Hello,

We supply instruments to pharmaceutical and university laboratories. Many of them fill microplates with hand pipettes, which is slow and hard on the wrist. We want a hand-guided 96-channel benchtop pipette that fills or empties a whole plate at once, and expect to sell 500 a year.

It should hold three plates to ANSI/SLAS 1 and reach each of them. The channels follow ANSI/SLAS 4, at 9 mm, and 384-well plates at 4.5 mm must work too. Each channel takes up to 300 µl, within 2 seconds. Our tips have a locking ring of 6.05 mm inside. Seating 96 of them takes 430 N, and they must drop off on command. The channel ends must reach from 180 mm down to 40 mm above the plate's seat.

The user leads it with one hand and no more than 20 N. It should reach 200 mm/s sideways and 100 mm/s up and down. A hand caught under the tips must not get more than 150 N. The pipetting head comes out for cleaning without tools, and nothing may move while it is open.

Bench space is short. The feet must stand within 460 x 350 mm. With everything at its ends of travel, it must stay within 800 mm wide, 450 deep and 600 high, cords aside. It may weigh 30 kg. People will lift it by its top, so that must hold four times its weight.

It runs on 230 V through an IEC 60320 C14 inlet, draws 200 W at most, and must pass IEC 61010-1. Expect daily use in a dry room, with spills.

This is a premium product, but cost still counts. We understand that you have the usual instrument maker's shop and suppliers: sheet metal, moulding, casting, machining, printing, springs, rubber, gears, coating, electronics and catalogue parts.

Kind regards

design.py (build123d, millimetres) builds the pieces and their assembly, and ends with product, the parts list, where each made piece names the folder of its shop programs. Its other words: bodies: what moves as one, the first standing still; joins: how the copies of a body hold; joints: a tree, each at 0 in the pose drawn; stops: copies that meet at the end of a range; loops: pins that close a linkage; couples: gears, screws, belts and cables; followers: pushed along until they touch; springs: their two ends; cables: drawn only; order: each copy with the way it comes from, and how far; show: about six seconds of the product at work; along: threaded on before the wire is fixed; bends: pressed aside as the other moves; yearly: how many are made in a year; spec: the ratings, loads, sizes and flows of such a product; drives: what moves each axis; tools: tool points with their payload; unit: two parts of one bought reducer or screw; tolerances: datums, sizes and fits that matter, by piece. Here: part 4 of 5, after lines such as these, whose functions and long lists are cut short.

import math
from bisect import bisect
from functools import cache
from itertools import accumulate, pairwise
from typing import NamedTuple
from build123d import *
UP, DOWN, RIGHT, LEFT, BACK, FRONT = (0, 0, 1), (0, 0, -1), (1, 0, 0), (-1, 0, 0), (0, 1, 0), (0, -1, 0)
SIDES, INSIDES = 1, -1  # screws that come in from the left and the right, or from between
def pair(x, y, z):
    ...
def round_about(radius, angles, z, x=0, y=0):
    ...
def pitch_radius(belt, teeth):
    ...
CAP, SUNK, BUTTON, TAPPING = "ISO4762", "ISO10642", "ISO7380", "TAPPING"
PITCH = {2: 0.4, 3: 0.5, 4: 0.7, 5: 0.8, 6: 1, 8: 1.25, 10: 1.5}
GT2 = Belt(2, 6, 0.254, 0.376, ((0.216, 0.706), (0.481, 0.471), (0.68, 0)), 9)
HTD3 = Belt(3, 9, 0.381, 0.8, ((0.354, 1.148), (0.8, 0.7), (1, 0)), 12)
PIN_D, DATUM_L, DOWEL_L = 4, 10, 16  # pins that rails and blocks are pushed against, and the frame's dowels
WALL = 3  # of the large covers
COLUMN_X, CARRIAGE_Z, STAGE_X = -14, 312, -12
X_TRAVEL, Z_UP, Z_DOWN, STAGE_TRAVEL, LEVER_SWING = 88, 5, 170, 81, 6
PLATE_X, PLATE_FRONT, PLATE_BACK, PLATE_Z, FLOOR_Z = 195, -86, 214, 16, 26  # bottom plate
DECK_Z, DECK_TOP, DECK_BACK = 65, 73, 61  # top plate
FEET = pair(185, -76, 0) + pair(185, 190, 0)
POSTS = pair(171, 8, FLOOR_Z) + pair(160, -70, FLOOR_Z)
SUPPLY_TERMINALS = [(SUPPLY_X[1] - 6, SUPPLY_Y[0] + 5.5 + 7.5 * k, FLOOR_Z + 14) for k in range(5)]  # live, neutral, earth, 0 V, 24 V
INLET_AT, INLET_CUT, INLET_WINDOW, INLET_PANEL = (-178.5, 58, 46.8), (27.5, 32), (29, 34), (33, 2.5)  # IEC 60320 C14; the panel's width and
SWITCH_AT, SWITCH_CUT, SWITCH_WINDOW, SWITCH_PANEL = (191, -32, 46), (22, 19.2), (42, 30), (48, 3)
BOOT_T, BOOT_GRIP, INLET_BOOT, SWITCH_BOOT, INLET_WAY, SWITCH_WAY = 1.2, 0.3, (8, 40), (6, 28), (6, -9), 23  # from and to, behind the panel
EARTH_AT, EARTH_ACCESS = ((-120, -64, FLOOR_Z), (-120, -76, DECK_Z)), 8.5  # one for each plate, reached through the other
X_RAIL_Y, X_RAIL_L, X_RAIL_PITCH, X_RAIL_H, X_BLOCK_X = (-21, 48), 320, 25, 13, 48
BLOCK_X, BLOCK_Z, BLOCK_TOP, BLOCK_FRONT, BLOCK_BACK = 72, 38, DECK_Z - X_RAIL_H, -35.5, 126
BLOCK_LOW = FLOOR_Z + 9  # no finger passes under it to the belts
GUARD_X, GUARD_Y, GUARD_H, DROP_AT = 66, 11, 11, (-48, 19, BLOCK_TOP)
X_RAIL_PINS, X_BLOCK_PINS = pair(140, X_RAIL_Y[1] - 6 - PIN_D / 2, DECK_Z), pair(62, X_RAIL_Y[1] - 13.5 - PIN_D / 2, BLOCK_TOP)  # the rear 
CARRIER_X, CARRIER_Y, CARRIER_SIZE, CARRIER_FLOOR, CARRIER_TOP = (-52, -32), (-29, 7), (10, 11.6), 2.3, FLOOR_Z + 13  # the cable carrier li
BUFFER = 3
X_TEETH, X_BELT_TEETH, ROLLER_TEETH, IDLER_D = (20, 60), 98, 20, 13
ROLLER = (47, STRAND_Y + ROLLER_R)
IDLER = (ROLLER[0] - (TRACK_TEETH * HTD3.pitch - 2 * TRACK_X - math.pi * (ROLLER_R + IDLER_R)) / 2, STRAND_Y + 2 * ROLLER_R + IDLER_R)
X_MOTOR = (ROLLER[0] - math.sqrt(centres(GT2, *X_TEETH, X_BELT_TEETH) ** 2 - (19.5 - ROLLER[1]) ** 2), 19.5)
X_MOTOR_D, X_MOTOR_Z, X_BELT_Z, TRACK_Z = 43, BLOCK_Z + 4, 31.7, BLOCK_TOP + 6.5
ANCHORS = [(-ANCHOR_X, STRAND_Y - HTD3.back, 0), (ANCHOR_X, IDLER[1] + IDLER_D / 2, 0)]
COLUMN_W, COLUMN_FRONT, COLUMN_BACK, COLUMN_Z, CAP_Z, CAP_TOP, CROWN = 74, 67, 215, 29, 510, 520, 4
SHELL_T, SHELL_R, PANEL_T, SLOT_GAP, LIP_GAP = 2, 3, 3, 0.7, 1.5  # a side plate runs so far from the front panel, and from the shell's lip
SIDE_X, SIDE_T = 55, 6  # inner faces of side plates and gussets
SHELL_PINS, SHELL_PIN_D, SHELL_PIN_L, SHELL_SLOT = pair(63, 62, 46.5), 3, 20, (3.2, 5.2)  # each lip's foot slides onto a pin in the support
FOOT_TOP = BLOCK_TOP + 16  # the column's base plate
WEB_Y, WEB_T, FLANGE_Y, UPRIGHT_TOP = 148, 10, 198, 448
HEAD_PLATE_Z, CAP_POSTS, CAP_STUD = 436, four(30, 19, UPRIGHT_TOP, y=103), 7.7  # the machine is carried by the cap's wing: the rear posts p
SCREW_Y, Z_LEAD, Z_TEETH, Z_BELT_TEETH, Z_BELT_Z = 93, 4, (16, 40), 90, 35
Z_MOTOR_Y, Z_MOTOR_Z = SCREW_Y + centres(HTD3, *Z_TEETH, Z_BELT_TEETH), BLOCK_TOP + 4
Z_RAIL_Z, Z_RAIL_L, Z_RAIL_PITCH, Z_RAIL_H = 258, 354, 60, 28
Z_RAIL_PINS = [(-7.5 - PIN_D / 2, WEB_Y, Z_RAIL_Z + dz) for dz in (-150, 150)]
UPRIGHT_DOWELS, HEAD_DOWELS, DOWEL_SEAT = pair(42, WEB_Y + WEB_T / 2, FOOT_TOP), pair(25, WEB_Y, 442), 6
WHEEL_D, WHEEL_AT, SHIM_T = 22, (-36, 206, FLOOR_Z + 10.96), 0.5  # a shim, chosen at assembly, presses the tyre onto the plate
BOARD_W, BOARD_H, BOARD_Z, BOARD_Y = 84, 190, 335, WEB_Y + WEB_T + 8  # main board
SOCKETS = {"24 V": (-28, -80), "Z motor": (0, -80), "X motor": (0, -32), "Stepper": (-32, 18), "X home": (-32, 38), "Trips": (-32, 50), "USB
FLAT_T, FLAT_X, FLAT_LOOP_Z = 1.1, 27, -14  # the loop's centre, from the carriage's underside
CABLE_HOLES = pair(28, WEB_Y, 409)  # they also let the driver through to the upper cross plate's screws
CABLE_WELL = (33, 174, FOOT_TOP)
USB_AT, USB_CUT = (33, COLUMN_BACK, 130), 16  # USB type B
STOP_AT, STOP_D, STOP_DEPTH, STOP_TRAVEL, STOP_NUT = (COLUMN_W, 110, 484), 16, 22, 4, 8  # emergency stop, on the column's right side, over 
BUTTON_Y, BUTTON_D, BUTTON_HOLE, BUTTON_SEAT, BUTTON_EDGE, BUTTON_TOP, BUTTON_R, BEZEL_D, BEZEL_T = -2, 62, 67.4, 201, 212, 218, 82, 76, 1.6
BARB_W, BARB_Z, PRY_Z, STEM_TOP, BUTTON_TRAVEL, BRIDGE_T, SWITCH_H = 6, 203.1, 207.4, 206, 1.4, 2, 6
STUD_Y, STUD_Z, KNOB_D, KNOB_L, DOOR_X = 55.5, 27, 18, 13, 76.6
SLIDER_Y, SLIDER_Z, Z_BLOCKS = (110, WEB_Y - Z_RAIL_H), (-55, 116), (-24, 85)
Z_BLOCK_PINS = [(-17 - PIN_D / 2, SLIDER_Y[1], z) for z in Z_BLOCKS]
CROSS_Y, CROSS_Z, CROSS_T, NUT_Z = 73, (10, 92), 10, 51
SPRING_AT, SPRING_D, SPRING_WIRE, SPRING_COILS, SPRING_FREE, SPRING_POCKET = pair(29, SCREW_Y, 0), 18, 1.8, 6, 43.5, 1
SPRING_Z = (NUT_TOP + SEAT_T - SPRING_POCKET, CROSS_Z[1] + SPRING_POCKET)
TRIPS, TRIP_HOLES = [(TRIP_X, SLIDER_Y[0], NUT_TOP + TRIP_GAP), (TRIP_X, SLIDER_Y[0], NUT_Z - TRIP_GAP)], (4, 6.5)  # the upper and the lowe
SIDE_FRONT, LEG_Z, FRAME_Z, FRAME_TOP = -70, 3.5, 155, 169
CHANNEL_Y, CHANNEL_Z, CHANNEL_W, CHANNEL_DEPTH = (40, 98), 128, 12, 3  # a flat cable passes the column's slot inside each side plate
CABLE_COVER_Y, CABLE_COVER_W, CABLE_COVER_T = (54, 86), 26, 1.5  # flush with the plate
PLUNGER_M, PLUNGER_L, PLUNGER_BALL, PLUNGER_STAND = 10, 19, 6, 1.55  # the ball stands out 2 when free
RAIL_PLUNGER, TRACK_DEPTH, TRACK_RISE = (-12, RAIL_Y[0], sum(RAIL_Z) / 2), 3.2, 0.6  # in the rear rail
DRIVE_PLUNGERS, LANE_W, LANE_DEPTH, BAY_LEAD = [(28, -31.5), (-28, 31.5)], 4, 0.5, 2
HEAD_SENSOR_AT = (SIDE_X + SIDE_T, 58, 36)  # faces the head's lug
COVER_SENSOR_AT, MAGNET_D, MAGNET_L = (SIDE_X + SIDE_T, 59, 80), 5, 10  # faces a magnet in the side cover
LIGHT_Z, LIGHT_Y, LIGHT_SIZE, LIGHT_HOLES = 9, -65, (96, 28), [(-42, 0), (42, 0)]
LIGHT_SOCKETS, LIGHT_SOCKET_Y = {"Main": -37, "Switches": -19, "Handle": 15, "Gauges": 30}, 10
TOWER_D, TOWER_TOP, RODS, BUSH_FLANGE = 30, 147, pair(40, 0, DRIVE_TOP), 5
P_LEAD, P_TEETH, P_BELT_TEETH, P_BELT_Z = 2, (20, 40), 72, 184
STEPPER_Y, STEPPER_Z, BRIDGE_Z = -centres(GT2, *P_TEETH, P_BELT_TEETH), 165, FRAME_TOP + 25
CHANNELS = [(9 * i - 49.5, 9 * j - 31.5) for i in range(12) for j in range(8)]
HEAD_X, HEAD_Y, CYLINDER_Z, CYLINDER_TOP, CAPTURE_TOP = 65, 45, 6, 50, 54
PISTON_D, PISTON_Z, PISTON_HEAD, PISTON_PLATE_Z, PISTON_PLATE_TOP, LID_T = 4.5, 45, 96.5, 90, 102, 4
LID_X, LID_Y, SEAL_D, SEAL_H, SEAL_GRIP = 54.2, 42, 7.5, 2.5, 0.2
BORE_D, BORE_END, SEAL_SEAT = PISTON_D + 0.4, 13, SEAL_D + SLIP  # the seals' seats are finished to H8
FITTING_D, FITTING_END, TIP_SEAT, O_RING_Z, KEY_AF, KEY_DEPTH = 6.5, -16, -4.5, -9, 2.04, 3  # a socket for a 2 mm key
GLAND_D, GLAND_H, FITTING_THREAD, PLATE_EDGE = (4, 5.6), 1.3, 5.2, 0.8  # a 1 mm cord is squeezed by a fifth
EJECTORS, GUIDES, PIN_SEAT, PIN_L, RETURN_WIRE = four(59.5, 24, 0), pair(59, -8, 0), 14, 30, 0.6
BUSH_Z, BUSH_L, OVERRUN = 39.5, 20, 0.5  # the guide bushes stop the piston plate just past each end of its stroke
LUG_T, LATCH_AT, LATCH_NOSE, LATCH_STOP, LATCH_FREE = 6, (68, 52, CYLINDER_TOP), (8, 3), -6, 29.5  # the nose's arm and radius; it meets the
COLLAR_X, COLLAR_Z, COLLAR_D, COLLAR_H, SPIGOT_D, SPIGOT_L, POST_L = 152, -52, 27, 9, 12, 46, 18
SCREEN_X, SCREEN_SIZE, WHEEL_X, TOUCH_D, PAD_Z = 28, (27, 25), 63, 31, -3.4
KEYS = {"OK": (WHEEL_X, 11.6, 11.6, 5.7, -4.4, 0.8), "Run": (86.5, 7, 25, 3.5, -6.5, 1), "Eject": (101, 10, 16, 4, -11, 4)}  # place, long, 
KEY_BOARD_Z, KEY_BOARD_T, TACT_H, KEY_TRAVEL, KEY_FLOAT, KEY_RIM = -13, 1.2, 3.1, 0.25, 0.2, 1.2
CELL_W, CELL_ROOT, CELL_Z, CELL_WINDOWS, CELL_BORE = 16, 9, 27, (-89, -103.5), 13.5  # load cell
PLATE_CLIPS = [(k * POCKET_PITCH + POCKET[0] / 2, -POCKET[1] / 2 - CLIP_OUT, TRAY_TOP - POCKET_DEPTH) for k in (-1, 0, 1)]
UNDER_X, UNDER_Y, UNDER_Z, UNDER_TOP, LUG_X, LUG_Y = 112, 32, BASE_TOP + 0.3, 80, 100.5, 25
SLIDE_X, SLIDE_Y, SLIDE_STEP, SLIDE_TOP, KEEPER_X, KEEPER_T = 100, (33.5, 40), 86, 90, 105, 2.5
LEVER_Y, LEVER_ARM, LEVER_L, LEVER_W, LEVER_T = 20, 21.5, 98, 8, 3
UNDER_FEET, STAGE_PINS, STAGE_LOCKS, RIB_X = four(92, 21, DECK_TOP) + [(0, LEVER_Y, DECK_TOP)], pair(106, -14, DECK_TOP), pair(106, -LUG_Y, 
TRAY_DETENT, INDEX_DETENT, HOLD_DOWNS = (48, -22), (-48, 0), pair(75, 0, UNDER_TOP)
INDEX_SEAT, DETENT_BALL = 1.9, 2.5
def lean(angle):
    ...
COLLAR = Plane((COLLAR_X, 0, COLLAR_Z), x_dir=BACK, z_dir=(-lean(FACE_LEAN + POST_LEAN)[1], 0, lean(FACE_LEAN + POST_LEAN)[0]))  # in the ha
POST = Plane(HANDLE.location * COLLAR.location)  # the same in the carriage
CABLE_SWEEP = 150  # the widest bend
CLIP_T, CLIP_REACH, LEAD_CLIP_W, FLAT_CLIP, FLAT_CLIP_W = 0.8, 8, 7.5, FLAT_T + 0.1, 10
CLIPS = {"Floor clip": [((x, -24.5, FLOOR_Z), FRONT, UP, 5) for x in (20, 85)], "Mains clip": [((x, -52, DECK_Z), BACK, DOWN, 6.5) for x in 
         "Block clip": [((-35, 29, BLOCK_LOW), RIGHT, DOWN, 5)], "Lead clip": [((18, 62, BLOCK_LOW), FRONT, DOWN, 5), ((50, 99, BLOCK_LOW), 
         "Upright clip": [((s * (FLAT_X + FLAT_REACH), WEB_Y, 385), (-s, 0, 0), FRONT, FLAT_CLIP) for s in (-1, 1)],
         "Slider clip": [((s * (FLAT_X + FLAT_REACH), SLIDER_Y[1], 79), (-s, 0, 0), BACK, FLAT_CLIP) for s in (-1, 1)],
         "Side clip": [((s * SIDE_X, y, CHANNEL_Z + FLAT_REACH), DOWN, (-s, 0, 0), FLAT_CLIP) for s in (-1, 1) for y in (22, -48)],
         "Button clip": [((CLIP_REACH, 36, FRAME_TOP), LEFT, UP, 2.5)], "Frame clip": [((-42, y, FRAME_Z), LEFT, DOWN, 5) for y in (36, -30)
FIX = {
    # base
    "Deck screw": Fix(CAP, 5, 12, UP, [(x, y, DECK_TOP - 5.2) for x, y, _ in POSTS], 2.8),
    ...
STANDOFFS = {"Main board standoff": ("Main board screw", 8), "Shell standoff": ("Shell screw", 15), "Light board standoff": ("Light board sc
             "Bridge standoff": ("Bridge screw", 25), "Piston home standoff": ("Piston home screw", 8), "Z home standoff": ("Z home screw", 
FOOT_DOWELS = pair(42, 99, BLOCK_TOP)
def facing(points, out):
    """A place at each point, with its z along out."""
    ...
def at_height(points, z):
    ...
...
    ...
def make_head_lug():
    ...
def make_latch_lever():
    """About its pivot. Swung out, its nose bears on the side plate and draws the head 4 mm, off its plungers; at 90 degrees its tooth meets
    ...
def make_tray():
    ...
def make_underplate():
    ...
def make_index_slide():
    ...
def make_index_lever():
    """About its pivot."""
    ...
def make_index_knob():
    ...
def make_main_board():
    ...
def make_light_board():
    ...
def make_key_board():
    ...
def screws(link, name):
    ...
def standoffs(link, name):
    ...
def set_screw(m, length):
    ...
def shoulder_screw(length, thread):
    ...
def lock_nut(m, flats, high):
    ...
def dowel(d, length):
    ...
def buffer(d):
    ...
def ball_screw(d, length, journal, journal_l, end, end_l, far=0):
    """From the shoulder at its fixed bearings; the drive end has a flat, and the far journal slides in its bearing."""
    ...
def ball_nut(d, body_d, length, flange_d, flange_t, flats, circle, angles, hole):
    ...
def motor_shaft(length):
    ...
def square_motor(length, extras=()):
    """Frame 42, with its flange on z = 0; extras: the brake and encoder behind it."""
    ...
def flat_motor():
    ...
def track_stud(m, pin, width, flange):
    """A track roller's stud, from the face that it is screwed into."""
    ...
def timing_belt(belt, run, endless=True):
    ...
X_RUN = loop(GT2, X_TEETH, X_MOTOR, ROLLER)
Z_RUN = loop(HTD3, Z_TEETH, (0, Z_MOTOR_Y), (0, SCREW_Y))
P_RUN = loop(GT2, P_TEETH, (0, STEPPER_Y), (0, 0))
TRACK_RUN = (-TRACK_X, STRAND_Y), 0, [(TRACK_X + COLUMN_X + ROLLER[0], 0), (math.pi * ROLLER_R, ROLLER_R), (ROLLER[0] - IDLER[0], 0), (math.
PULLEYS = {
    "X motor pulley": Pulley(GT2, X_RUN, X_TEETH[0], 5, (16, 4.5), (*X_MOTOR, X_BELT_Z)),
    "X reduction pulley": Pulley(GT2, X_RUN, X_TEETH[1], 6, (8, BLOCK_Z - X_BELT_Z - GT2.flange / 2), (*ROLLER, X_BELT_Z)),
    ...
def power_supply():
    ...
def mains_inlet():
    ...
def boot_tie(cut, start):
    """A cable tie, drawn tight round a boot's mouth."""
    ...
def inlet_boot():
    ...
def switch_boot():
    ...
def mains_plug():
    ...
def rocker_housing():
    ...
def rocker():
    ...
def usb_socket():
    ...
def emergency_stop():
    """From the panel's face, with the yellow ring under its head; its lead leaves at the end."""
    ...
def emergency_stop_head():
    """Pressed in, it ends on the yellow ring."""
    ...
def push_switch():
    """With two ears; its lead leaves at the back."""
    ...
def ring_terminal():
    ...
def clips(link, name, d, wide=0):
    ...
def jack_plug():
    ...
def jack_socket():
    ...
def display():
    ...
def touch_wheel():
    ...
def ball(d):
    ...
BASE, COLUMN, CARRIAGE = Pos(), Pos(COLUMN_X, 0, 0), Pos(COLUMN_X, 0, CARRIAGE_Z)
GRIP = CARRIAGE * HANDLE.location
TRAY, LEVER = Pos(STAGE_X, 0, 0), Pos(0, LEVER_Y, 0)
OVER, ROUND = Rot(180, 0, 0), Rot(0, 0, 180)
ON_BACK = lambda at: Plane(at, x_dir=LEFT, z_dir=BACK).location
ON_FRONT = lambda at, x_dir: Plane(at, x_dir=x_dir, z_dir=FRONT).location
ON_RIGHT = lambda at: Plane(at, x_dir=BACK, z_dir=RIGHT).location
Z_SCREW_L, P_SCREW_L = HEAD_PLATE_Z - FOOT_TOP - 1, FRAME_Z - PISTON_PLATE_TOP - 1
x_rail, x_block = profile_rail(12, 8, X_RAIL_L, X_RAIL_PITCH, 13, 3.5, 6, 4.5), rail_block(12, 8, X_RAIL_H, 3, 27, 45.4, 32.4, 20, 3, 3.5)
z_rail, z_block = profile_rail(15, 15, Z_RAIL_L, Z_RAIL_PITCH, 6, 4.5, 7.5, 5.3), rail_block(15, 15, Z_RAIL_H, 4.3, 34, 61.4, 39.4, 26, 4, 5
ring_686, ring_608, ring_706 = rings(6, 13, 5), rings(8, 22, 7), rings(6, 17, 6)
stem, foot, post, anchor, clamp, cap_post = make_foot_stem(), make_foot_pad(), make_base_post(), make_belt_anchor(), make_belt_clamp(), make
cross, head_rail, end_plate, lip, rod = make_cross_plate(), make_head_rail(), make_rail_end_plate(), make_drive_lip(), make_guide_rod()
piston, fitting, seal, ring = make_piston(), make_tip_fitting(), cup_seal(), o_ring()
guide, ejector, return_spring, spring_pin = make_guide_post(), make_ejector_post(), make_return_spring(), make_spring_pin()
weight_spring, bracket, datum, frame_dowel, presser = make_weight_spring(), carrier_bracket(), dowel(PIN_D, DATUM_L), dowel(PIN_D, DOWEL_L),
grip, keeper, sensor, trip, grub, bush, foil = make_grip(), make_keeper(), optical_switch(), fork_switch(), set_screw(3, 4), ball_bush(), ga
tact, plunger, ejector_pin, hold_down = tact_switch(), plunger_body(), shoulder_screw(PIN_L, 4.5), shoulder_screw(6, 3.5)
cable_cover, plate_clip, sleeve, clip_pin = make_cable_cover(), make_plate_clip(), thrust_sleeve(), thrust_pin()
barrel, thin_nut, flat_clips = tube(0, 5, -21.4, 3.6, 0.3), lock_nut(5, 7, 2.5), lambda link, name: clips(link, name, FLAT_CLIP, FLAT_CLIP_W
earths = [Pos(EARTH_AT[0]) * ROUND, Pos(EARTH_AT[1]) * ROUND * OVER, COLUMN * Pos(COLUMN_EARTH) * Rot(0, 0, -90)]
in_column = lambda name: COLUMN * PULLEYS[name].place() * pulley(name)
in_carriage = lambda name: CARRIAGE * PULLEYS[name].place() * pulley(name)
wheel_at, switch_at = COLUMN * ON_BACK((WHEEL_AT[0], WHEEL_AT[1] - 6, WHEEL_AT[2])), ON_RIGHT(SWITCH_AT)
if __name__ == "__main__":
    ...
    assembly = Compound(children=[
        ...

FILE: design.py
        *[Pos(x, y, z - 2.5) * datum for x, y, z in X_RAIL_PINS],  # X rail pin
        BASE * make_home_flag(),  # Home flag-1
        *[Pos(p) * anchor for p in ANCHORS],  # Belt anchor
        *[Pos(p) * clamp for p in ANCHORS],  # Belt clamp
        Pos(0, 0, TRACK_Z) * timing_belt(HTD3, TRACK_RUN, False),  # X track belt-1
        BASE * power_supply(),  # Power supply-1
        BASE * make_inlet_panel(),  # Inlet panel-1
        BASE * make_switch_panel(),  # Switch panel-1
        ON_BACK(INLET_AT) * mains_inlet(),  # Mains inlet-1
        ON_BACK(INLET_AT) * inlet_boot(),  # Inlet boot-1
        ON_BACK(INLET_AT) * ROUND * boot_tie(INLET_CUT, INLET_BOOT[0]),  # Inlet cable tie-1
        ON_BACK(INLET_AT) * mains_plug(),  # Mains plug-1
        switch_at * rocker_housing(),  # Mains switch-1
        switch_at * rocker(),  # Mains switch rocker-1
        switch_at * switch_boot(),  # Switch boot-1
        switch_at * ROUND * boot_tie(SWITCH_CUT, SWITCH_BOOT[0]),  # Switch cable tie-1
        *[place * tube(4.3, 8, 0, 0.5) for place in earths],  # Earth lock washer
        *[place * Pos(0, 0, 0.5) * ring_terminal() for place in earths],  # Earth terminal
        *[Pos(x, y, DECK_TOP - 7) * dowel(6, 20) for x, y, _ in STAGE_PINS],  # Stage pin
        *clips(BASE, "Floor clip", 5),  # Floor clip
        *clips(BASE, "Mains clip", 6.5),  # Mains clip
        Pos(sum(CARRIER_X) / 2, CARRIER_Y[0], FLOOR_Z) * bracket,  # Fixed carrier bracket-1
        *screws(BASE, "Deck screw"),  # Deck screw
        *screws(BASE, "Post screw"),  # Post screw
        *screws(BASE, "X rail screw"),  # X rail screw
        *screws(BASE, "Anchor screw"),  # Anchor screw
        *screws(BASE, "Clamp screw"),  # Clamp screw
        *screws(BASE, "Supply screw"),  # Supply screw
        *screws(BASE, "Earth screw"),  # Earth screw
        *screws(BASE, "Deck earth screw"),  # Deck earth screw
        *screws(BASE, "Hatch screw"),  # Hatch screw
        *screws(BASE, "Floor clip screw"),  # Floor clip screw
        *screws(BASE, "Mains clip screw"),  # Mains clip screw
        *screws(BASE, "Base cover screw"),  # Base cover screw
        *screws(BASE, "Home flag screw"),  # Home flag screw
        *screws(BASE, "Inlet panel screw"),  # Inlet panel screw
        *screws(BASE, "Switch panel screw"),  # Switch panel screw
        *screws(BASE, "Fixed bracket screw"),  # Fixed bracket screw

        COLUMN * make_support_block(),  # Support block-1
        *[COLUMN * Pos(x, y, DECK_Z) * OVER * x_block for x in (-X_BLOCK_X, X_BLOCK_X) for y in X_RAIL_Y],  # X rail block
        *[COLUMN * Pos(x, y, z + 2 - DATUM_L) * datum for x, y, z in X_BLOCK_PINS],  # X block pin
        *[COLUMN * place * OVER * buffer(10) for place in facing(pair(BLOCK_X, POSTS[0][1], 45), SIDES)],  # X buffer
        COLUMN * make_motor_plate(),  # Motor plate-1
        COLUMN * Pos(*X_MOTOR, X_MOTOR_Z) * OVER * flat_motor(),  # X motor-1
        COLUMN * Pos(*X_MOTOR, X_MOTOR_Z) * OVER * motor_shaft(14),  # X motor rotor-1
        in_column("X motor pulley"),  # X motor pulley-1
        in_column("X reduction pulley"),  # X reduction pulley-1
        in_column("Drive roller"),  # Drive roller-1
        COLUMN * Pos(0, 0, X_BELT_Z) * timing_belt(GT2, X_RUN),  # X reduction belt-1
        COLUMN * Pos(*ROLLER, 0) * make_roller_shaft(),  # Roller shaft-1
        *[COLUMN * Pos(*ROLLER, z) * ring_686[0] for z in (BLOCK_Z, BLOCK_TOP - 5)],  # X bearing inner ring
        *[COLUMN * Pos(*ROLLER, z) * ring_686[1] for z in (BLOCK_Z, BLOCK_TOP - 5)],  # X bearing outer ring
        COLUMN * Pos(*IDLER, BLOCK_TOP) * track_stud(4, 6, 10, 1.4),  # Companion stud-1
        COLUMN * Pos(*IDLER, BLOCK_TOP + 1.45) * tube(6.05, IDLER_D, 0, 10, 0.3),  # Companion roller-1
        COLUMN * make_roller_guard(),  # Roller guard-1
        COLUMN * Pos(FIX["X home screw"].at[0]) * Rot(0, 0, -90) * OVER * sensor,  # X home switch-1
        COLUMN * Pos(sum(CARRIER_X) / 2, CARRIER_Y[1], CARRIER_TOP) * OVER * bracket,  # Moving carrier bracket-1
        *clips(COLUMN, "Lead clip", 5, LEAD_CLIP_W),  # Lead clip
        *clips(COLUMN, "Block clip", 5),  # Block clip
        flat_clips(COLUMN, "Upright clip")[0],  # Left upright clip-1
        flat_clips(COLUMN, "Upright clip")[1],  # Right upright clip-1
        *[COLUMN * ON_BACK((x, y - SHELL_PIN_L / 2, z)) * dowel(SHELL_PIN_D, SHELL_PIN_L) for x, y, z in SHELL_PINS],  # Shell pin
        *[COLUMN * Pos(x, y, z - 7) * dowel(5, 12) for x, y, z in FOOT_DOWELS],  # Column dowel
        COLUMN * make_column_base_plate(),  # Column base plate-1
        COLUMN * make_wheel_shim(),  # Wheel shim-1
        COLUMN * make_wheel_bracket(),  # Wheel bracket-1
        wheel_at * track_stud(6, 8, 9, 1.4),  # Wheel stud-1
        wheel_at * Pos(0, 0, 1.45) * tube(8.05, WHEEL_D, 0, 9, 1),  # Support wheel-1
        COLUMN * make_upright(),  # Upright-1
        *[COLUMN * Pos(x, y, z + DOWEL_SEAT - DOWEL_L) * frame_dowel for x, y, z in UPRIGHT_DOWELS],  # Upright dowel
        *[COLUMN * ON_BACK((x, y - DOWEL_SEAT, z)) * frame_dowel for x, y, z in HEAD_DOWELS],  # Head plate dowel
        *[COLUMN * ON_BACK((x, y - 3.5, z)) * datum for x, y, z in Z_RAIL_PINS],  # Z rail pin
        COLUMN * make_left_gusset(),  # Left gusset-1
        COLUMN * make_right_gusset(),  # Right gusset-1
        *[COLUMN * Pos(p) * OVER * buffer(6) for p in pair(SIDE_X + SIDE_T / 2, 98, CARRIAGE_Z - Z_DOWN - BUFFER)],  # Lower buffer
        *[COLUMN * Pos(p) * buffer(6) for p in pair(14, sum(SLIDER_Y) / 2, HEAD_PLATE_Z)],  # Upper buffer
        COLUMN * ON_FRONT((0, WEB_Y, Z_RAIL_Z), UP) * z_rail,  # Z rail-1
        COLUMN * Pos(0, SCREW_Y, FOOT_TOP) * ball_screw(12, Z_SCREW_L, 8, 20.7, 6, 17.8, 10),  # Z ball screw-1
        *[COLUMN * Pos(0, SCREW_Y, z) * ring_608[0] for z in (BLOCK_TOP, FOOT_TOP - 7)],  # Z foot bearing inner ring
        *[COLUMN * Pos(0, SCREW_Y, z) * ring_608[1] for z in (BLOCK_TOP, FOOT_TOP - 7)],  # Z foot bearing outer ring
        COLUMN * Pos(0, SCREW_Y, HEAD_PLATE_Z) * ring_608[0],  # Z top bearing inner ring-1
        COLUMN * Pos(0, SCREW_Y, HEAD_PLATE_Z) * ring_608[1],  # Z top bearing outer ring-1
        COLUMN * Pos(0, SCREW_Y, BLOCK_TOP - 4) * lock_nut(8, 13, 4),  # Z lock nut-1
        COLUMN * Pos(0, Z_MOTOR_Y, Z_MOTOR_Z) * OVER * square_motor(100, ((40, 30), (32, 18))),  # Z motor-1
        COLUMN * Pos(0, Z_MOTOR_Y, Z_MOTOR_Z) * OVER * motor_shaft(24),  # Z motor rotor-1
        in_column("Z motor pulley"),  # Z motor pulley-1
        in_column("Z screw pulley"),  # Z screw pulley-1
        COLUMN * Pos(0, 0, Z_BELT_Z) * timing_belt(HTD3, Z_RUN),  # Z belt-1
        *[(CARRIAGE if p.run is P_RUN else COLUMN) * p.screw_place() * grub for p in PULLEYS.values()],  # Set screw
        COLUMN * make_head_plate(),  # Head plate-1
        COLUMN * Pos(FIX["Z home screw"].at[0]) * Rot(0, 0, 90) * sensor,  # Z home switch-1
        *[COLUMN * Pos(p) * cap_post for p in CAP_POSTS],  # Cap post
        COLUMN * make_cap(),  # Cap-1
        COLUMN * make_front_panel(),  # Front panel-1
        COLUMN * make_left_column_shell(),  # Left column shell-1
        COLUMN * make_right_column_shell(),  # Right column shell-1
        COLUMN * make_hood(),  # Hood-1
        COLUMN * ON_BACK(USB_AT) * usb_socket(),  # USB socket-1
        COLUMN * ON_RIGHT(STOP_AT) * emergency_stop(),  # Emergency stop-1
        COLUMN * ON_RIGHT(STOP_AT) * emergency_stop_head(),  # Emergency stop head-1
        COLUMN * ON_RIGHT(STOP_AT) * Pos(0, 0, -SHELL_T - STOP_NUT) * lock_nut(STOP_D, 20, STOP_NUT),  # Emergency stop nut-1
        COLUMN * ON_BACK((0, BOARD_Y, BOARD_Z)) * make_main_board(),  # Main board-1
        *standoffs(COLUMN, "Main board standoff"),  # Main board standoff
        *standoffs(COLUMN, "Shell standoff"),  # Shell standoff
        *standoffs(COLUMN, "Z home standoff"),  # Z home standoff
        *screws(COLUMN, "X block screw"),  # X block screw
        *screws(COLUMN, "X motor screw"),  # X motor screw
        *screws(COLUMN, "Motor plate screw"),  # Motor plate screw
        *screws(COLUMN, "X home screw"),  # X home screw
        *screws(COLUMN, "Guard screw"),  # Guard screw
        *screws(COLUMN, "Block clip screw"),  # Block clip screw
        *screws(COLUMN, "Lead clip screw"),  # Lead clip screw
        *screws(COLUMN, "Moving bracket screw"),  # Moving bracket screw
        *screws(COLUMN, "Column earth screw"),  # Column earth screw
        *screws(COLUMN, "Upright clip screw"),  # Upright clip screw
        *screws(COLUMN, "Column screw"),  # Column screw
        *screws(COLUMN, "Upright screw"),  # Upright screw
        *screws(COLUMN, "Gusset screw"),  # Gusset screw
        *screws(COLUMN, "Bracket screw"),  # Bracket screw
        *screws(COLUMN, "Z motor screw"),  # Z motor screw
        *screws(COLUMN, "Z rail screw"),  # Z rail screw
        *screws(COLUMN, "Head plate screw"),  # Head plate screw
        *screws(COLUMN, "Cap post screw"),  # Cap post screw
        *screws(COLUMN, "Z home screw"),  # Z home screw
        *screws(COLUMN, "Panel screw"),  # Panel screw
        *screws(COLUMN, "Main board screw"),  # Main board screw
        *screws(COLUMN, "Shell screw"),  # Shell screw

        *[CARRIAGE * ON_FRONT((0, WEB_Y, z), UP) * z_block for z in Z_BLOCKS],  # Z rail block
        CARRIAGE * make_slider_plate(),  # Slider plate-1
        *[CARRIAGE * ON_BACK((x, y + 3 - DATUM_L, z)) * datum for x, y, z in Z_BLOCK_PINS],  # Z block pin
        flat_clips(CARRIAGE, "Slider clip")[0],  # Left slider clip-1
        flat_clips(CARRIAGE, "Slider clip")[1],  # Right slider clip-1
        CARRIAGE * cross,  # Cross plate-1
        CARRIAGE * Pos(0, 0, sum(CROSS_Z) + CROSS_T) * Rot(0, 180, 0) * cross,  # Cross plate-2
        CARRIAGE * make_nut_plate(),  # Nut plate-1
        CARRIAGE * Pos(0, SCREW_Y, NUT_Z) * ball_nut(12, 24, 40, 40, 10, 30, 32, (45, 135, 225, 315), 4.5),  # Z ball nut-1
        *[CARRIAGE * Pos(p) * spring_pin for p in SPRING_AT],  # Spring pin
        CARRIAGE * make_spring_seat(),  # Spring seat-1
        *[CARRIAGE * Pos(x, y, SPRING_Z[0]) * weight_spring for x, y, _ in SPRING_AT],  # Weight spring
        *[CARRIAGE * ON_FRONT(p, way) * trip for p, way in zip(TRIPS, (RIGHT, LEFT))],  # Trip switch
        CARRIAGE * make_left_side_plate(),  # Left side plate-1
        CARRIAGE * make_right_side_plate(),  # Right side plate-1
        *[CARRIAGE * Pos(p) * cable_cover for p in pair(SIDE_X + CABLE_COVER_T / 2, 0, 0)],  # Cable cover
        *flat_clips(CARRIAGE, "Side clip"),  # Side clip
        *clips(CARRIAGE, "Button clip", 2.5),  # Button clip
        *clips(CARRIAGE, "Frame clip", 5),  # Frame clip
        CARRIAGE * make_frame_top(),  # Frame top-1
        CARRIAGE * make_front_bar(),  # Front bar-1
        *[CARRIAGE * turn * head_rail for turn in (BASE, ROUND)],  # Head rail
        *[CARRIAGE * turn * ON_BACK(RAIL_PLUNGER) * presser for turn in (BASE, ROUND)],  # Rail plunger
        *[CARRIAGE * Pos(p) * turn * end_plate for turn in (BASE, ROUND) for p in pair(SIDE_X + SIDE_T + 0.75, 0, 0)],  # Rail end plate
        CARRIAGE * ON_RIGHT((SIDE_X + 30, STUD_Y, STUD_Z)) * set_screw(5, 30),  # Cover stud-1
        CARRIAGE * ON_RIGHT((SIDE_X + SIDE_T, STUD_Y, STUD_Z)) * lock_nut(5, 8, HEAD_X - SIDE_X - SIDE_T),  # Stud nut-1
        CARRIAGE * make_load_cell(),  # Load cell-1
        *[CARRIAGE * Pos(0, CELL_WINDOWS[turn % 180 > 0], CELL_Z) * Rot(0, turn, 0) * Pos(0, 0, CELL_W / 2) * foil for turn in (0, 180, 270, 90)],  # Strain gauge

        CARRIAGE * Pos(0, LIGHT_Y, LIGHT_Z) * OVER * make_light_board(),  # Light board-1
        CARRIAGE * make_light_window(),  # Light window-1
        CARRIAGE * POST.location * Pos(0, 0, -POST_L) * jack_socket(),  # Handle socket-1
        CARRIAGE * POST.location * Pos(0, 0, -POST_L) * jack_plug(),  # Handle plug-1
        CARRIAGE * ON_RIGHT(HEAD_SENSOR_AT) * barrel,  # Head sensor-1
        *[CARRIAGE * ON_RIGHT(HEAD_SENSOR_AT) * Pos(0, 0, z) * thin_nut for z in (-SIDE_T - 2.5, 0)],  # Head sensor nut
        CARRIAGE * ON_RIGHT(COVER_SENSOR_AT) * barrel,  # Cover sensor-1
        *[CARRIAGE * ON_RIGHT(COVER_SENSOR_AT) * Pos(0, 0, z) * thin_nut for z in (-SIDE_T - 2.5, 0)],  # Cover sensor nut
        CARRIAGE * Pos(FIX["Piston home screw"].at[0]) * Rot(0, 0, 90) * sensor,  # Piston home switch-1
        CARRIAGE * Pos(0, STEPPER_Y, STEPPER_Z) * square_motor(48),  # Stepper-1
        CARRIAGE * Pos(0, STEPPER_Y, STEPPER_Z) * Rot(0, 0, -90) * motor_shaft(24),  # Stepper rotor-1
        in_carriage("Stepper pulley"),  # Stepper pulley-1
        in_carriage("Piston screw pulley"),  # Piston screw pulley-1
        CARRIAGE * Pos(0, 0, P_BELT_Z) * timing_belt(GT2, P_RUN),  # Piston belt-1
        CARRIAGE * Pos(0, 0, FRAME_Z) * Rot(0, 0, 90) * OVER * ball_screw(8, P_SCREW_L, 6, 17.3, 5, 16.2),  # Piston ball screw-1
        *[CARRIAGE * Pos(0, 0, z) * ring_706[0] for z in (FRAME_Z, FRAME_TOP - 6)],  # Piston bearing inner ring
        *[CARRIAGE * Pos(0, 0, z) * ring_706[1] for z in (FRAME_Z, FRAME_TOP - 6)],  # Piston bearing outer ring
        CARRIAGE * Pos(0, 0, FRAME_TOP) * lock_nut(6, 10, 3),  # Piston lock nut-1
        *[CARRIAGE * Pos(x, y, FRAME_TOP - BUSH_FLANGE) * bush for x, y, _ in RODS],  # Ball bush
        CARRIAGE * make_button_bridge(),  # Button bridge-1
        CARRIAGE * Pos(0, BUTTON_Y, BRIDGE_Z + BRIDGE_T) * push_switch(),  # Button switch-1
        CARRIAGE * Pos(0, BUTTON_Y, 0) * tube(0, 4, BRIDGE_Z + 4.2, STEM_TOP),  # Button switch stem-1
        CARRIAGE * Pos(0, BUTTON_Y, 0) * make_tip_load_button(),  # Tip load button-1
        CARRIAGE * make_button_bezel(),  # Button bezel-1
        CARRIAGE * make_carriage_cover(),  # Carriage cover-1
        CARRIAGE * make_side_cover(),  # Side cover-1
        CARRIAGE * ON_RIGHT((DOOR_X, *COVER_SENSOR_AT[1:])) * tube(0, MAGNET_D, -MAGNET_L, 0, 0.2),  # Cover magnet-1
        CARRIAGE * ON_RIGHT((DOOR_X + WALL, STUD_Y, STUD_Z)) * make_cover_knob(),  # Cover knob-1
        *standoffs(CARRIAGE, "Light board standoff"),  # Light board standoff
        *standoffs(CARRIAGE, "Bridge standoff"),  # Bridge standoff
        *standoffs(CARRIAGE, "Piston home standoff"),  # Piston home standoff
        *standoffs(CARRIAGE, "Cover standoff"),  # Cover standoff
        *screws(CARRIAGE, "Z block screw"),  # Z block screw
        *screws(CARRIAGE, "Cross plate screw"),  # Cross plate screw
        *screws(CARRIAGE, "Z nut screw"),  # Z nut screw
        *screws(CARRIAGE, "Trip switch screw"),  # Trip switch screw
        *screws(CARRIAGE, "Side plate screw"),  # Side plate screw
        *screws(CARRIAGE, "Frame screw"),  # Frame screw
        *screws(CARRIAGE, "Rail end screw"),  # Rail end screw
        *screws(CARRIAGE, "Load cell screw"),  # Load cell screw
        *screws(CARRIAGE, "Handle post screw"),  # Handle post screw
        *screws(CARRIAGE, "Light board screw"),  # Light board screw
        *screws(CARRIAGE, "Slider clip screw"),  # Slider clip screw
        *screws(CARRIAGE, "Side clip screw"),  # Side clip screw
        *screws(CARRIAGE, "Button clip screw"),  # Button clip screw
        *screws(CARRIAGE, "Frame clip screw"),  # Frame clip screw
        *screws(CARRIAGE, "Cable cover screw"),  # Cable cover screw
        *screws(CARRIAGE, "Window screw"),  # Window screw
        *screws(CARRIAGE, "Button switch screw"),  # Button switch screw
        *screws(CARRIAGE, "Piston home screw"),  # Piston home screw
        *screws(CARRIAGE, "Stepper screw"),  # Stepper screw
        *screws(CARRIAGE, "Bush screw"),  # Bush screw
        *screws(CARRIAGE, "Bridge screw"),  # Bridge screw
        *screws(CARRIAGE, "Cover screw"),  # Cover screw

        GRIP * make_handle_face(),  # Handle face-1
        GRIP * make_handle_front_shell(),  # Handle front shell-1
        GRIP * make_handle_rear_shell(),  # Handle rear shell-1
        GRIP * make_finger_hook(),  # Finger hook-1
        GRIP * COLLAR.location * make_handle_post(),  # Handle post-1
        GRIP * display(),  # Display-1
        GRIP * Pos(WHEEL_X, 0, 0) * touch_wheel(),  # Touch wheel-1
        GRIP * make_ok_key(),  # OK key-1
        GRIP * make_run_key(),  # Run key-1
        GRIP * make_eject_key(),  # Eject key-1
        GRIP * Pos(0, 0, KEY_BOARD_Z - KEY_BOARD_T) * make_key_board(),  # Key board-1
        *[GRIP * Pos(k[0], 0, KEY_BOARD_Z) * tact for k in KEYS.values()],  # Key switch
        *[GRIP * Pos(k[0], 0, KEY_BOARD_Z) * tube(0, 2.4, TACT_H - 1, TACT_H) for k in KEYS.values()],  # Key switch plunger
        *screws(GRIP, "Handle screw"),  # Handle screw
        *screws(GRIP, "Spigot screw"),  # Spigot screw
        *screws(GRIP, "Key board screw"),  # Key board screw

        CARRIAGE * make_drive_plate(),  # Drive plate-1
        *[CARRIAGE * turn * lip for turn in (BASE, ROUND)],  # Drive lip
        *[CARRIAGE * Pos(x, y, PISTON_PLATE_TOP + PLUNGER_STAND) * presser for x, y in DRIVE_PLUNGERS],  # Drive plunger
        CARRIAGE * make_nut_tower(),  # Nut tower-1
        CARRIAGE * Pos(0, 0, TOWER_TOP) * OVER * ball_nut(8, 14, 16, 27, 4, 18, 21, (30, 150, 210, 330), 3.4),  # Piston ball nut-1
        *[CARRIAGE * Pos(x, y, 0) * rod for x, y, _ in RODS],  # Guide rod
        *screws(CARRIAGE, "Piston nut screw"),  # Piston nut screw
        *screws(CARRIAGE, "Tower screw"),  # Tower screw
        *screws(CARRIAGE, "Rod screw"),  # Rod screw
        *screws(CARRIAGE, "Lip screw"),  # Lip screw
        CARRIAGE * make_cylinder_block(),  # Cylinder block-1
        CARRIAGE * make_capture_plate(),  # Capture plate-1
        CARRIAGE * make_piston_plate(),  # Piston plate-1
        CARRIAGE * make_piston_cover(),  # Piston cover-1
        CARRIAGE * make_stripper_plate(),  # Stripper plate-1
        *[CARRIAGE * Pos(x, y, 0) * piston for x, y in CHANNELS],  # Piston
        *[CARRIAGE * Pos(x, y, CYLINDER_TOP - SEAL_H) * seal for x, y in CHANNELS],  # Piston seal
        *[CARRIAGE * Pos(x, y, 0) * fitting for x, y in CHANNELS],  # Tip fitting
        *[CARRIAGE * Pos(x, y, CYLINDER_Z + GLAND_H / 2) * ring for x, y in CHANNELS],  # Block O-ring
        *[CARRIAGE * Pos(x, y, O_RING_Z) * ring for x, y in CHANNELS],  # Fitting O-ring
        *[CARRIAGE * Pos(p) * guide for p in GUIDES],  # Guide post
        *[CARRIAGE * Pos(x, y, BUSH_Z) * tube(6.02, 9, 0, BUSH_L, 0.3) for x, y, _ in GUIDES],  # Guide bush
        *[CARRIAGE * Pos(p) * ejector for p in EJECTORS],  # Ejector post
        *[CARRIAGE * Pos(x, y, CYLINDER_Z) * ejector_pin for x, y, _ in EJECTORS],  # Ejector pin
        *[CARRIAGE * Pos(x, y, PIN_SEAT) * return_spring for x, y, _ in EJECTORS],  # Return spring
        CARRIAGE * make_head_lug(),  # Head lug-1
        CARRIAGE * Pos(LATCH_AT) * make_latch_lever(),  # Latch lever-1
        CARRIAGE * Pos(LATCH_AT) * shoulder_screw(2, 3.5),  # Latch pivot-1
        CARRIAGE * Pos(LATCH_AT) * Pos(0, 0, 1.5) * tube(4.3, 9, 0, 0.5),  # Latch wave washer-1
        CARRIAGE * Pos(LATCH_AT) * Pos(0, LATCH_STOP, -3.5) * dowel(2, 5),  # Latch stop pin-1
        *screws(CARRIAGE, "Capture plate screw"),  # Capture plate screw
        *screws(CARRIAGE, "Piston cover screw"),  # Piston cover screw
        *screws(CARRIAGE, "Head post screw"),  # Head post screw
        *screws(CARRIAGE, "Stop screw"),  # Stop screw
        *screws(CARRIAGE, "Lug screw"),  # Lug screw

        BASE * make_underplate(),  # Underplate-1
        *[ON_FRONT(p, RIGHT) * set_screw(4, 8) for p in STAGE_LOCKS],  # Stage lock screw
        Pos(0, LEVER_Y, DECK_TOP + 0.1) * dowel(5, 10),  # Lever pivot-1
        *[Pos(p) * hold_down for p in HOLD_DOWNS],  # Hold-down screw
        LEVER * make_index_lever(),  # Index lever-1
        LEVER * Pos(LEVER_ARM, 0, UNDER_TOP + 0.1) * dowel(5, 8),  # Lever pin-1
        LEVER * make_index_knob(),  # Index knob-1
        *screws(LEVER, "Index knob screw"),  # Index knob screw
        BASE * make_index_slide(),  # Index slide-1
        Pos(*TRAY_DETENT, SLIDE_TOP - 0.4) * plunger,  # Ball plunger-1
        Pos(*INDEX_DETENT, UNDER_TOP + 0.3) * OVER * plunger,  # Index plunger-1
        Pos(*TRAY_DETENT, SLIDE_TOP - DETENT_BALL / 2) * ball(DETENT_BALL),  # Plunger ball-1
        Pos(*INDEX_DETENT, UNDER_TOP + math.sqrt(DETENT_BALL ** 2 - INDEX_SEAT ** 2) / 2) * ball(DETENT_BALL),  # Index plunger ball-1
        TRAY * make_tray(),  # Tray-1
        *[TRAY * Pos(p) * sleeve for p in PLATE_CLIPS],  # Clip sleeve
        *[TRAY * Pos(p) * clip_pin for p in PLATE_CLIPS],  # Clip pin
        *[TRAY * Pos(x, y, 0) * plate_clip for x, y, _ in PLATE_CLIPS],  # Plate clip
        *[TRAY * turn * grip for turn in (BASE, ROUND)],  # Grip
        *[TRAY * turn * Pos(x, 0, 0) * keeper for turn in (BASE, ROUND) for x in (0, -2 * KEEPER_X)],  # Keeper
        *screws(TRAY, "Keeper screw"),  # Keeper screw
        *screws(TRAY, "Grip screw"),  # Grip screw
    ])


# ---------------------------------------------------------------- the product
COUNT = {name: len(fix.at) for name, fix in FIX.items()} | {name: len(FIX[screw].at) for name, (screw, _) in STANDOFFS.items()} | {"Set screw": len(PULLEYS)}
COUNT |= dict.fromkeys(("Piston", "Piston seal", "Tip fitting", "Fitting O-ring", "Block O-ring"), len(CHANNELS)) | dict.fromkeys(("Key switch", "Key switch plunger"), len(KEYS))
COUNT |= dict.fromkeys(("Base post", "Foot stem", "Foot pad", "X rail block", "Mains clip", "Rail end plate", "Strain gauge", "Ejector post", "Ejector pin", "Return spring", "Keeper", "Side clip", "Cap post"), 4)
COUNT |= dict.fromkeys(("Earth terminal", "Earth lock washer", "Plate clip", "Clip sleeve", "Clip pin"), 3)
COUNT |= dict.fromkeys(("X rail", "Belt anchor", "Belt clamp", "Stage pin", "X buffer", "X bearing inner ring", "X bearing outer ring", "Column dowel", "Lower buffer", "Upper buffer",
                        "Z foot bearing inner ring", "Z foot bearing outer ring", "Z rail block", "Cross plate", "Spring pin", "Trip switch", "Cable cover", "Head rail", "Piston bearing inner ring",
                        "Piston bearing outer ring", "Ball bush", "Drive lip", "Guide rod", "Guide post", "Guide bush", "Hold-down screw", "Grip", "Weight spring", "Rail plunger", "Drive plunger",
                        "Floor clip", "Lead clip", "Head sensor nut", "Stage lock screw", "X rail pin", "X block pin", "Z rail pin", "Z block pin", "Upright dowel", "Head plate dowel",
                        "Shell pin", "Frame clip", "Cover sensor nut"), 2)
ALUMINIUM, SHEET, STAINLESS, ACETAL, BRASS = "aluminium 6061-T6", "aluminium 5052-H32", "stainless steel 303", "acetal (POM)", "brass C360"
WHITE, BLACK, SILVER, GOLD, STEEL = "#f1f1f4 plastic", "#16171a plastic", "aluminium", "brass", "stainless steel"


def copies(*names):
    """Every copy of these pieces; a name that ends in a number is one copy."""
    return [copy for name in names for copy in ([name] if name[-1].isdigit() else [f"{name}-{k + 1}" for k in range(COUNT.get(name, 1))])]


def made(material, finish, *names, **more):
    return {name: {"folder": name.lower().replace(" ", "_"), "material": material, "finish": finish, **more} for name in names}


def bought(what, material, finish, grams, *names, **more):
    return {name: {"bought": what, "material": material, "finish": finish, "grams": grams, **more} for name in names}


def standard(what, *names):
    return {name: {"bought": what} for name in names}


def thread(male, m, points, way, length, pitch=None):
    return [{"male": male, "d": m, "pitch": pitch or PITCH[m], "from": list(p), "to": list(Vector(p) + Vector(way) * length)} for p in points]


def screw_name(fix):
    return f"{fix.kind} {'M' * (fix.kind != TAPPING)}{fix.m}x{fix.length}"


def standoff_piece(name):
    m, length = FIX[STANDOFFS[name][0]].m, STANDOFFS[name][1]
    return bought(f"hexagon standoff M{m} x {length}, male-female", "brass", "nickel", round(0.02 * m * m * (length + 2), 1), name,
                  threads=thread(True, m, [(0, 0, 0)], DOWN, 6) + thread(False, m, [(0, 0, length)], DOWN, min(length - 0.4, 7)))


def pulley_piece(name):
    p = PULLEYS[name]
    r = pitch_radius(p.belt, p.teeth)
    return bought(f"flanged pulley for {'GT2' if p.belt is GT2 else 'HTD 3M'} timing belt, {p.teeth} teeth, bore {p.bore}, hub {p.hub[0]}", "aluminium", SILVER, round(0.0085 * (r * r * p.belt.flange + p.hub[0] ** 2 / 4 * abs(p.hub[1]))), name,
                  threads=thread(False, 3, [(p.bore / 2, 0, p.screw_z())], RIGHT, 4))


def put(way, travel, *names):
    return {"put": copies(*names), "from": list(way), "travel": travel}


def screw_in(name, link=BASE):
    """The steps that drive a set of screws or standoffs."""
    fix = FIX[STANDOFFS[name][0] if name in STANDOFFS else name]
    ways = {k + 1: tuple(way_of(link * place, UP)) for k, place in enumerate(facing(fix.at, fix.out))}
    return [put(way, fix.length + 10, *[f"{name}-{k}" for k in ways if ways[k] == way]) for way in dict.fromkeys(ways.values())]


def set_screw_in(name):
    turn = math.radians(PULLEYS[name].turn)
    return put((round(math.cos(turn)), round(math.sin(turn)), 0), 25, f"Set screw-{list(PULLEYS).index(name) + 1}")


def group(name, first, *steps):
    return {"group": name, "steps": [{"put": copies(*first) if isinstance(first, tuple) else copies(first)}, *steps]}


def add_group(name, way, travel):
    return {"put": ["@" + name], "from": list(way), "travel": travel}


def wound(name):
    return {"put": copies(name), "in_place": "wound"}


def at(link, *point):
    return [round(v, 3) for v in (link * Pos(*point)).position]


def way_of(link, direction):
    return [round(v, 5) + 0 for v in (link * Pos(direction)).position - link.position]


def joint(name, kind, on, place, axis, travel=None, **more):
    return {"name": name, "type": kind, "on": on, "moves": name, "at": place, "axis": list(axis), **({"range": list(travel)} if travel else {}), **more}


def joined(how, a, b):
    a, b = copies(a), copies(b)
    return [[x, y, how] for x, y in zip(a, b * len(a) if len(b) == 1 else b)]


def on(body, *points):
    link = {"base": BASE, "X": COLUMN, "Z": CARRIAGE, "handle": GRIP}[body]
    return [("Z" if body == "handle" else body, at(link, *p)) for p in points]


def cable(d, colour, *runs):
    """Straight from station to station, and round each corner on the widest arc that its legs leave room for."""
    bodies, points = zip(*[(body, Vector(p)) for run in runs for body, p in run])
    ways, legs = [(b - a).normalized() for a, b in pairwise(points)], [(b - a).length for a, b in pairwise(points)]
    turns = [0, *[round(math.tan(math.radians(a.get_angle(b)) / 2), 2) for a, b in pairwise(ways)], 0]
    radii = [(leg - min(3, leg / 4) * (0 in ends)) / max(sum(ends), 0.01) for leg, ends in zip(legs, pairwise(turns))]
    through = [(bodies[0], points[0], ways[0])]
    for k in range(1, len(points) - 1):
        reach = turns[k] * min(*radii[k - 1:k + 1], CABLE_SWEEP)
        before, after = ways[k - 1:k + 1]
        crown = [(points[k] + (after - before).normalized() * reach * math.tan(math.atan(turns[k]) / 2), (before + after).normalized())] if turns[k] > 0.45 else []
        for p, way in ((points[k] - before * reach, before), *crown, (points[k] + after * reach, after)):
            if (p - through[-1][1]).length > 0.8:
                through.append((bodies[k], p, way))
    through.append((bodies[-1], points[-1], ways[-1]))
    return {"d": d, "finish": colour + " rubber", "through": [[body, [round(v, 2) for v in p], [round(v, 3) for v in way]] for body, p, way in through]}


def socket(name):
    """Where a lead plugs into the main board."""
    x, y = SOCKETS[name]
    return on("X", (-x, BOARD_Y + 8, BOARD_Z + y), (-x, BOARD_Y + 24, BOARD_Z + y - 6))


def light_socket(name):
    return on("Z", (LIGHT_SOCKETS[name], LIGHT_Y - LIGHT_SOCKET_Y, LIGHT_Z + 14), (LIGHT_SOCKETS[name], LIGHT_Y - LIGHT_SOCKET_Y, LIGHT_Z + 5))


def clipped(body, name, k, way, dx=0, dy=0, dz=0):
    """Straight through a clip."""
    screw, to_cable, out, bore = CLIPS[name][k]
    eye = Vector(screw) + Vector(to_cable) * CLIP_REACH + Vector(out) * (bore / 2 + CLIP_T) + (dx, dy, dz)
    return on(body, *[eye + Vector(way) * step for step in (-7, 0, 7)])


def through_well(name, lane, dx, dy):
    """Through the two flat clips under the support block, clear of the belts, and up the column to the main board. lane: across the clips."""
    x, y, z = CABLE_WELL[0] + dx, CABLE_WELL[1] + dy, BLOCK_LOW - 3.3
    first, second = clipped("X", "Lead clip", 0, RIGHT, dy=-lane)[:2], clipped("X", "Lead clip", 1, BACK, dx=lane - LEAD_CLIP_W)[1:]
    corner = [("X", (second[0][1][0], *first[0][1][1:]))]
    return first + corner + second + on("X", (x, y - 22, z), (x, y, z), (x, y, z + 22), (x, y, 90), (x, y + 12, 205)) + socket(name)[::-1]


def down_the_channel(dx):
    x, y, _ = DROP_AT
    return on("X", (x + dx, y - 1, 49), (x + dx, y + 5, BLOCK_LOW + 2), (x + dx, y + 24, BLOCK_LOW - 3.3), (x + dx, 59 - dx, BLOCK_LOW - 3.3), (x + 30, 59 - dx, BLOCK_LOW - 3.3))


def half_turn(r, start, u, v):
    """The corners round a half circle about (u, v), counterclockwise from an angle."""
    return [p[:2] for p in round_about(r / lean(15)[1], range(start + 15, start + 180, 30), 0, u, v)]


def over_the_board(name, x):
    """From a socket, over the main board's top edge, and down in front of it to a hole in the upright."""
    sx, sz, top, z = -SOCKETS[name][0], BOARD_Z + SOCKETS[name][1], BOARD_Z + BOARD_H / 2, CABLE_HOLES[0][2]
    return on("X", (sx, BOARD_Y + 8, sz), (sx, BOARD_Y + 14, sz + 1), ((sx + x) / 2, BOARD_Y + 19, sz + 8), (x, BOARD_Y + 17, top - 3), (x, BOARD_Y + 11, top + 4), (x, BOARD_Y + 3, top + 5), (x, BOARD_Y - 4, top - 1), (x, BOARD_Y - 4.5, z + 8))


def to_carriage(name, side, dx):
    """A flat cable from the main board: through the upright, down its web, round the hanging loop, and up the slider plate's back into its clip."""
    x, z, web, slider = side * FLAT_X + dx, CABLE_HOLES[0][2], WEB_Y - FLAT_T / 2, SLIDER_Y[1] + FLAT_T / 2
    across, turn = dx - side * FLAT_CLIP_W / 2, [(x, y, h) for y, h in half_turn((web - slider) / 2, 180, (web + slider) / 2, FLAT_LOOP_Z)[::-1]]
    return (over_the_board(name, x) + on("X", (x, WEB_Y + 8, z), (x, WEB_Y + 2, z - 3), (x, WEB_Y - 1.4, z - 10)) + clipped("X", "Upright clip", side > 0, DOWN, across) + on("X", (x, web, 360))
            + on("Z", *turn, (x, slider, 55)) + clipped("Z", "Slider clip", side > 0, UP, across))


def along_the_side(side):
    """On through the slider plate's notch and over the upper cross plate; under the cable cover through the column's slot, and forward in two clips. It is folded where it turns."""
    top, shelf, face, floor = SLIDER_Z[1] - 3, CROSS_Z[1] + CROSS_T + FLAT_T / 2 + 0.1, SIDE_X - FLAT_T / 2 - 0.1, SIDE_X + (CABLE_COVER_T + CHANNEL_DEPTH) / 2
    run = [(FLAT_X - 2, 122.5, top), (FLAT_X - 2, 115, top), (FLAT_X - 2, 104, top), (FLAT_X + 4, 94, shelf), (face, 94, shelf), (face, 94, CHANNEL_Z - 4), (floor, 92, CHANNEL_Z),
           (floor, 86, CHANNEL_Z), (floor, 54, CHANNEL_Z), (floor, 50, CHANNEL_Z), (face, 42, CHANNEL_Z)]
    return on("Z", *[(side * x, y, z) for x, y, z in run]) + [station for k in (0, 1) for station in clipped("Z", "Side clip", 2 * (side > 0) + k, FRONT, dz=-FLAT_CLIP_W / 2)]


def to_light_board(dx, dz):
    """A switch's lead, through the two clips under the frame top and down to the light board."""
    return (clipped("Z", "Frame clip", 0, FRONT, dx, dz=dz) + clipped("Z", "Frame clip", 1, FRONT, dx, dz=dz)
            + on("Z", (dx - 47, -60, 149 + dz), (dx - 36, dz - 75, 132), (dx - 22, dz - 75, 70)) + light_socket("Switches"))


def supply_terminal(k):
    """Before a terminal of the supply, and in it."""
    x, y, z = SUPPLY_TERMINALS[k]
    return on("base", (x + 9, y, z), (x, y, z))


def earth(k):
    """The barrel of an earth terminal."""
    x, y, z = EARTH_AT[k]
    return on("base", (x - 18, y, z + (2.7, -2.7)[k]))


def in_inlet(*points):
    return on("base", *[at(ON_BACK(INLET_AT), *p) for p in points])


def in_switch(*points):
    return on("base", *[at(ON_RIGHT(SWITCH_AT), *p) for p in points])


def carrier_run(dz=0):
    """Along the cable carrier, from its fixed bracket to its moving one."""
    (fixed, moving), r, z = CARRIER_Y, (CARRIER_Y[1] - CARRIER_Y[0]) / 2, FLOOR_Z + CARRIER_SIZE[1] / 2 + dz
    turn = CARRIER_X[0] - (X_TRAVEL + 4 + COLUMN_X) / 2
    return on("base", (CARRIER_X[0], fixed, z), (COLUMN_X + turn + 8, fixed, z)) + on("X", *[(x, y, z) for x, y in half_turn(r, 90, turn, fixed + r)[::-1]], (CARRIER_X[0], moving, z))


def supply_wiring():
    """24 V, 0 V and earth: three fine-stranded cores, sleeved but for the carrier, where they lie loose over one another and roll at 8 diameters."""
    start, fixed, moving = on("base", (124, -62, 38)), on("base", (CARRIER_X[1] + 14, CARRIER_Y[0] - 1, 31)), on("X", (-27, 17, 31.7))
    cores = (2, "green", 0), (3, "black", -2.3), (4, "red", 2.3)
    return [*[cable(2.2, colour, supply_terminal(k)[::-1], start) for k, colour, _ in cores],
            cable(5, "black", start, on("base", (140, -62, 32), (140, -32.5, 29.3)), clipped("base", "Floor clip", 1, LEFT), clipped("base", "Floor clip", 0, LEFT), fixed),
            *[cable(2.2, colour, fixed, on("base", (CARRIER_X[1], CARRIER_Y[0], 31.8 + dz)), carrier_run(dz), on("X", (-27, CARRIER_Y[1], 31.8 + dz)), moving) for _, colour, dz in cores],
            cable(5, "black", moving, clipped("X", "Block clip", 0, BACK)[:2], on("X", (-27, 46.5, 31.7)), SUPPLY_RUN[:-3])]


def mains_wiring():
    """Sheathed three-core cables from inlet to switch, and on to the supply; but for the earth leads to the plates, single cores lie only in the boots and at the supply's cover. The long cable hangs in four clips, clear of the support block and of the holes for the driver."""
    (u, v), end = INLET_WAY, INLET_BOOT[1]
    source, feed, load, sink = in_inlet((u - 1.5, v, 3 - end)), in_switch((-8, 3.2, -SWITCH_WAY)), in_switch((-8, -3.2, -SWITCH_WAY)), on("base", (126, -74, 40))
    hung = [station for k in range(COUNT["Mains clip"]) for station in clipped("base", "Mains clip", k, RIGHT)]
    wires = [cable(6, "black", source, in_inlet((u - 1.5, v, -3 - end)), on("base", (-185, 2, 36), (-185, -18, 37), (-179, -35, 46), (-165, -43.5, 57)), hung, on("base", (152, -58, 55), (168, -58, 49.2)), feed),
             cable(6, "black", load, on("base", (168, -56, 42.8), (150, -56, 42), (138, -74, 40)), sink),
             cable(2.2, "green", in_inlet((0, 9, -31), (2, 2, -38)), source), cable(2.2, "green", feed, in_switch((-3, 0, -SWITCH_WAY)), load), cable(2.2, "green", sink, supply_terminal(2))]
    for k, (colour, side) in enumerate((("brown", -1), ("blue", 1))):
        wires += [cable(2.2, colour, in_inlet((7 * side, 1, -31), (5 * side + 1, -3, -38)), source), cable(2.2, colour, feed, in_switch((4 * side, 3.5, -23.5), (5.5 * side, 3.5, -19))),
                  cable(2.2, colour, in_switch((5.5 * side, -3.5, -19), (4 * side, -3.5, -23.5)), load), cable(2.2, colour, sink, supply_terminal(k))]
    return wires + [cable(2.2, "green", in_inlet((0, 9, -31), (u + 2.5, v, -33), (u + 2.5, v, -3 - end)), on("base", (-191, 8, 33), (-191, -20, 29), (-178, -46, 28.5), (-150, -58, 28.7)), earth(0)),
                    cable(2.2, "green", earth(0), on("base", (-146, -66, 36), (-147, -71, 46), (-145, -75, 56)), earth(1))]


OUT_OF_FACE, INTO_FACE = way_of(GRIP, UP), way_of(GRIP, DOWN)
UP_THE_POST, DOWN_THE_POST, BEHIND_THE_POST = (way_of(POST.location, way) for way in (UP, DOWN, BACK))
KEY_NAMES = {"OK": "OK key", "Run": "Run key", "Eject": "Eject key"}
CLIP_NAMES = ("left plate clip", "middle plate clip", "right plate clip")
BRIGHT = ("Cover screw", "Rail end screw", "Capture plate screw", "Piston cover screw", "Head post screw", "Lug screw", "Window screw")  # stainless, where they are seen
GENERAL = "ISO 2768-mK"
TIP_LOAD = 430  # newtons, to seat 96 tips
COVER_OFF = {"cover knob": 2880, "side cover": 60}
STEPPER_SLIT = (28, -71, CHANNEL_Z)  # from here the flat cable is slit into its four cores, for the motor's plug
SUPPLY_RUN = through_well("24 V", LEAD_CLIP_W, 3.5, -2)  # its earth core leaves the sheath over the cable well

product = {
    "name": "96-channel benchtop pipetting robot",
    "yearly": 500,
    "pieces": {
        **made(ALUMINIUM, SILVER, "Top plate", "Base post", "Belt anchor", "Belt clamp", "Support block", "Motor plate", "Column base plate", "Wheel bracket", "Upright", "Left gusset", "Right gusset",
               "Head plate", "Slider plate", "Cross plate", "Nut plate", "Frame top", "Front bar", "Nut tower", "Capture plate", "Piston plate", "Piston cover", "Stripper plate",
               "Tray", "Grip", "Underplate", "Left side plate", "Service hatch", "Roller guard", "Head lug", "Spring seat"),
        **made(ALUMINIUM, SILVER, "Bottom plate", threads=thread(False, 8, at_height(FEET, PLATE_Z), UP, FLOOR_Z - PLATE_Z)),
        **made(ALUMINIUM, SILVER, "Foot stem", threads=thread(True, 8, [(0, 0, PLATE_Z + 2)], UP, FLOOR_Z - PLATE_Z - 2)),

        **made(ALUMINIUM, SILVER, "Cap post", threads=thread(True, 6, [(0, 0, CAP_Z - UPRIGHT_TOP + 1.6)], UP, CAP_STUD - 1.6)),
        **made(ALUMINIUM, SILVER, "Right side plate", threads=thread(False, 5, [(SIDE_X, STUD_Y, STUD_Z)], RIGHT, SIDE_T) + thread(False, 4, [(SIDE_X, *FIX["Cover screw"].at[1][1:])], RIGHT, SIDE_T)),
        **made(ALUMINIUM, SILVER, "Cover knob", threads=thread(False, 5, [(0, 0, 0)], UP, 7.7)),
        **made(ALUMINIUM, SILVER, "Cylinder block", threads=thread(False, 5, at_height(CHANNELS, CYLINDER_Z + GLAND_H), UP, BORE_END - CYLINDER_Z - GLAND_H)),
        **made(ALUMINIUM, "#f1f1f4 paint", "Handle post"),
        **made("aluminium 7075-T6", SILVER, "Load cell"),
        **made(ALUMINIUM, GOLD, "Drive plate", "Drive lip"),
        **made(BRASS, GOLD, "Head rail"),
        **made(BRASS, GOLD, "Tip fitting", threads=thread(True, 5, [(0, 0, CYLINDER_Z + GLAND_H)], UP, FITTING_THREAD)),
        **made(STAINLESS, STEEL, "Roller shaft", "Guide post", "Ejector post", "Spring pin", "Plate clip"),
        **made("stainless steel 304", STEEL, "Piston", "Rail end plate", "Keeper", "Latch lever", "Index lever", "Return spring", "Wheel shim", "Cable cover", "Inlet panel"),
        **made("hardened shaft steel", "hardened steel", "Guide rod"),
        **made(SHEET, "#f1f1f4 paint", "Left column shell", "Right column shell", "Hood", "Front panel"),
        **made(SHEET, SILVER, "Button bridge"),
        **made("aluminium A356", "#f1f1f4 paint", "Cap"),
        **made("ABS V0", WHITE, "Base cover", "Carriage cover", "Side cover", "Button bezel", "Tip load button", "Switch panel"),
        **made("PC-ABS", WHITE, "Handle front shell", "Handle rear shell", "Finger hook"),
        **made("PC-ABS", BLACK, "Handle face", "OK key", "Run key", "Eject key"),
        **made(ACETAL, BLACK, "Index slide", "Index knob"),
        **made("rubber NBR", "#6b7076 rubber", "Foot pad"),
        **made("FR4", "green", "Main board", "Light board", "Key board"),
        **made(ALUMINIUM, SILVER, "Home flag"),
        **made("spring steel", "steel", "Weight spring"),
        **made("PET", "clear", "Light window"),

        **{name: {"bought": screw_name(fix), **({"finish": STEEL} if name in BRIGHT else {})} for name, fix in FIX.items()},
        **{name: piece for standoff in STANDOFFS for name, piece in standoff_piece(standoff).items()},
        **{name: piece for wheel in PULLEYS for name, piece in pulley_piece(wheel).items()},
        **standard("ISO4026 M3x4", "Set screw"), **standard("ISO4035 M8x1", "Z lock nut"), **standard("ISO4035 M6x0.75", "Piston lock nut"),
        **standard("ISO4026 M4x8", "Stage lock screw"), **standard("ISO4026 M5x30", "Cover stud"), **standard("ISO2338 6x20", "Stage pin"), **standard("ISO2338 5x12", "Column dowel"), **standard("ISO2338 3x20", "Shell pin"), **standard("ISO2338 2x5", "Latch stop pin"),
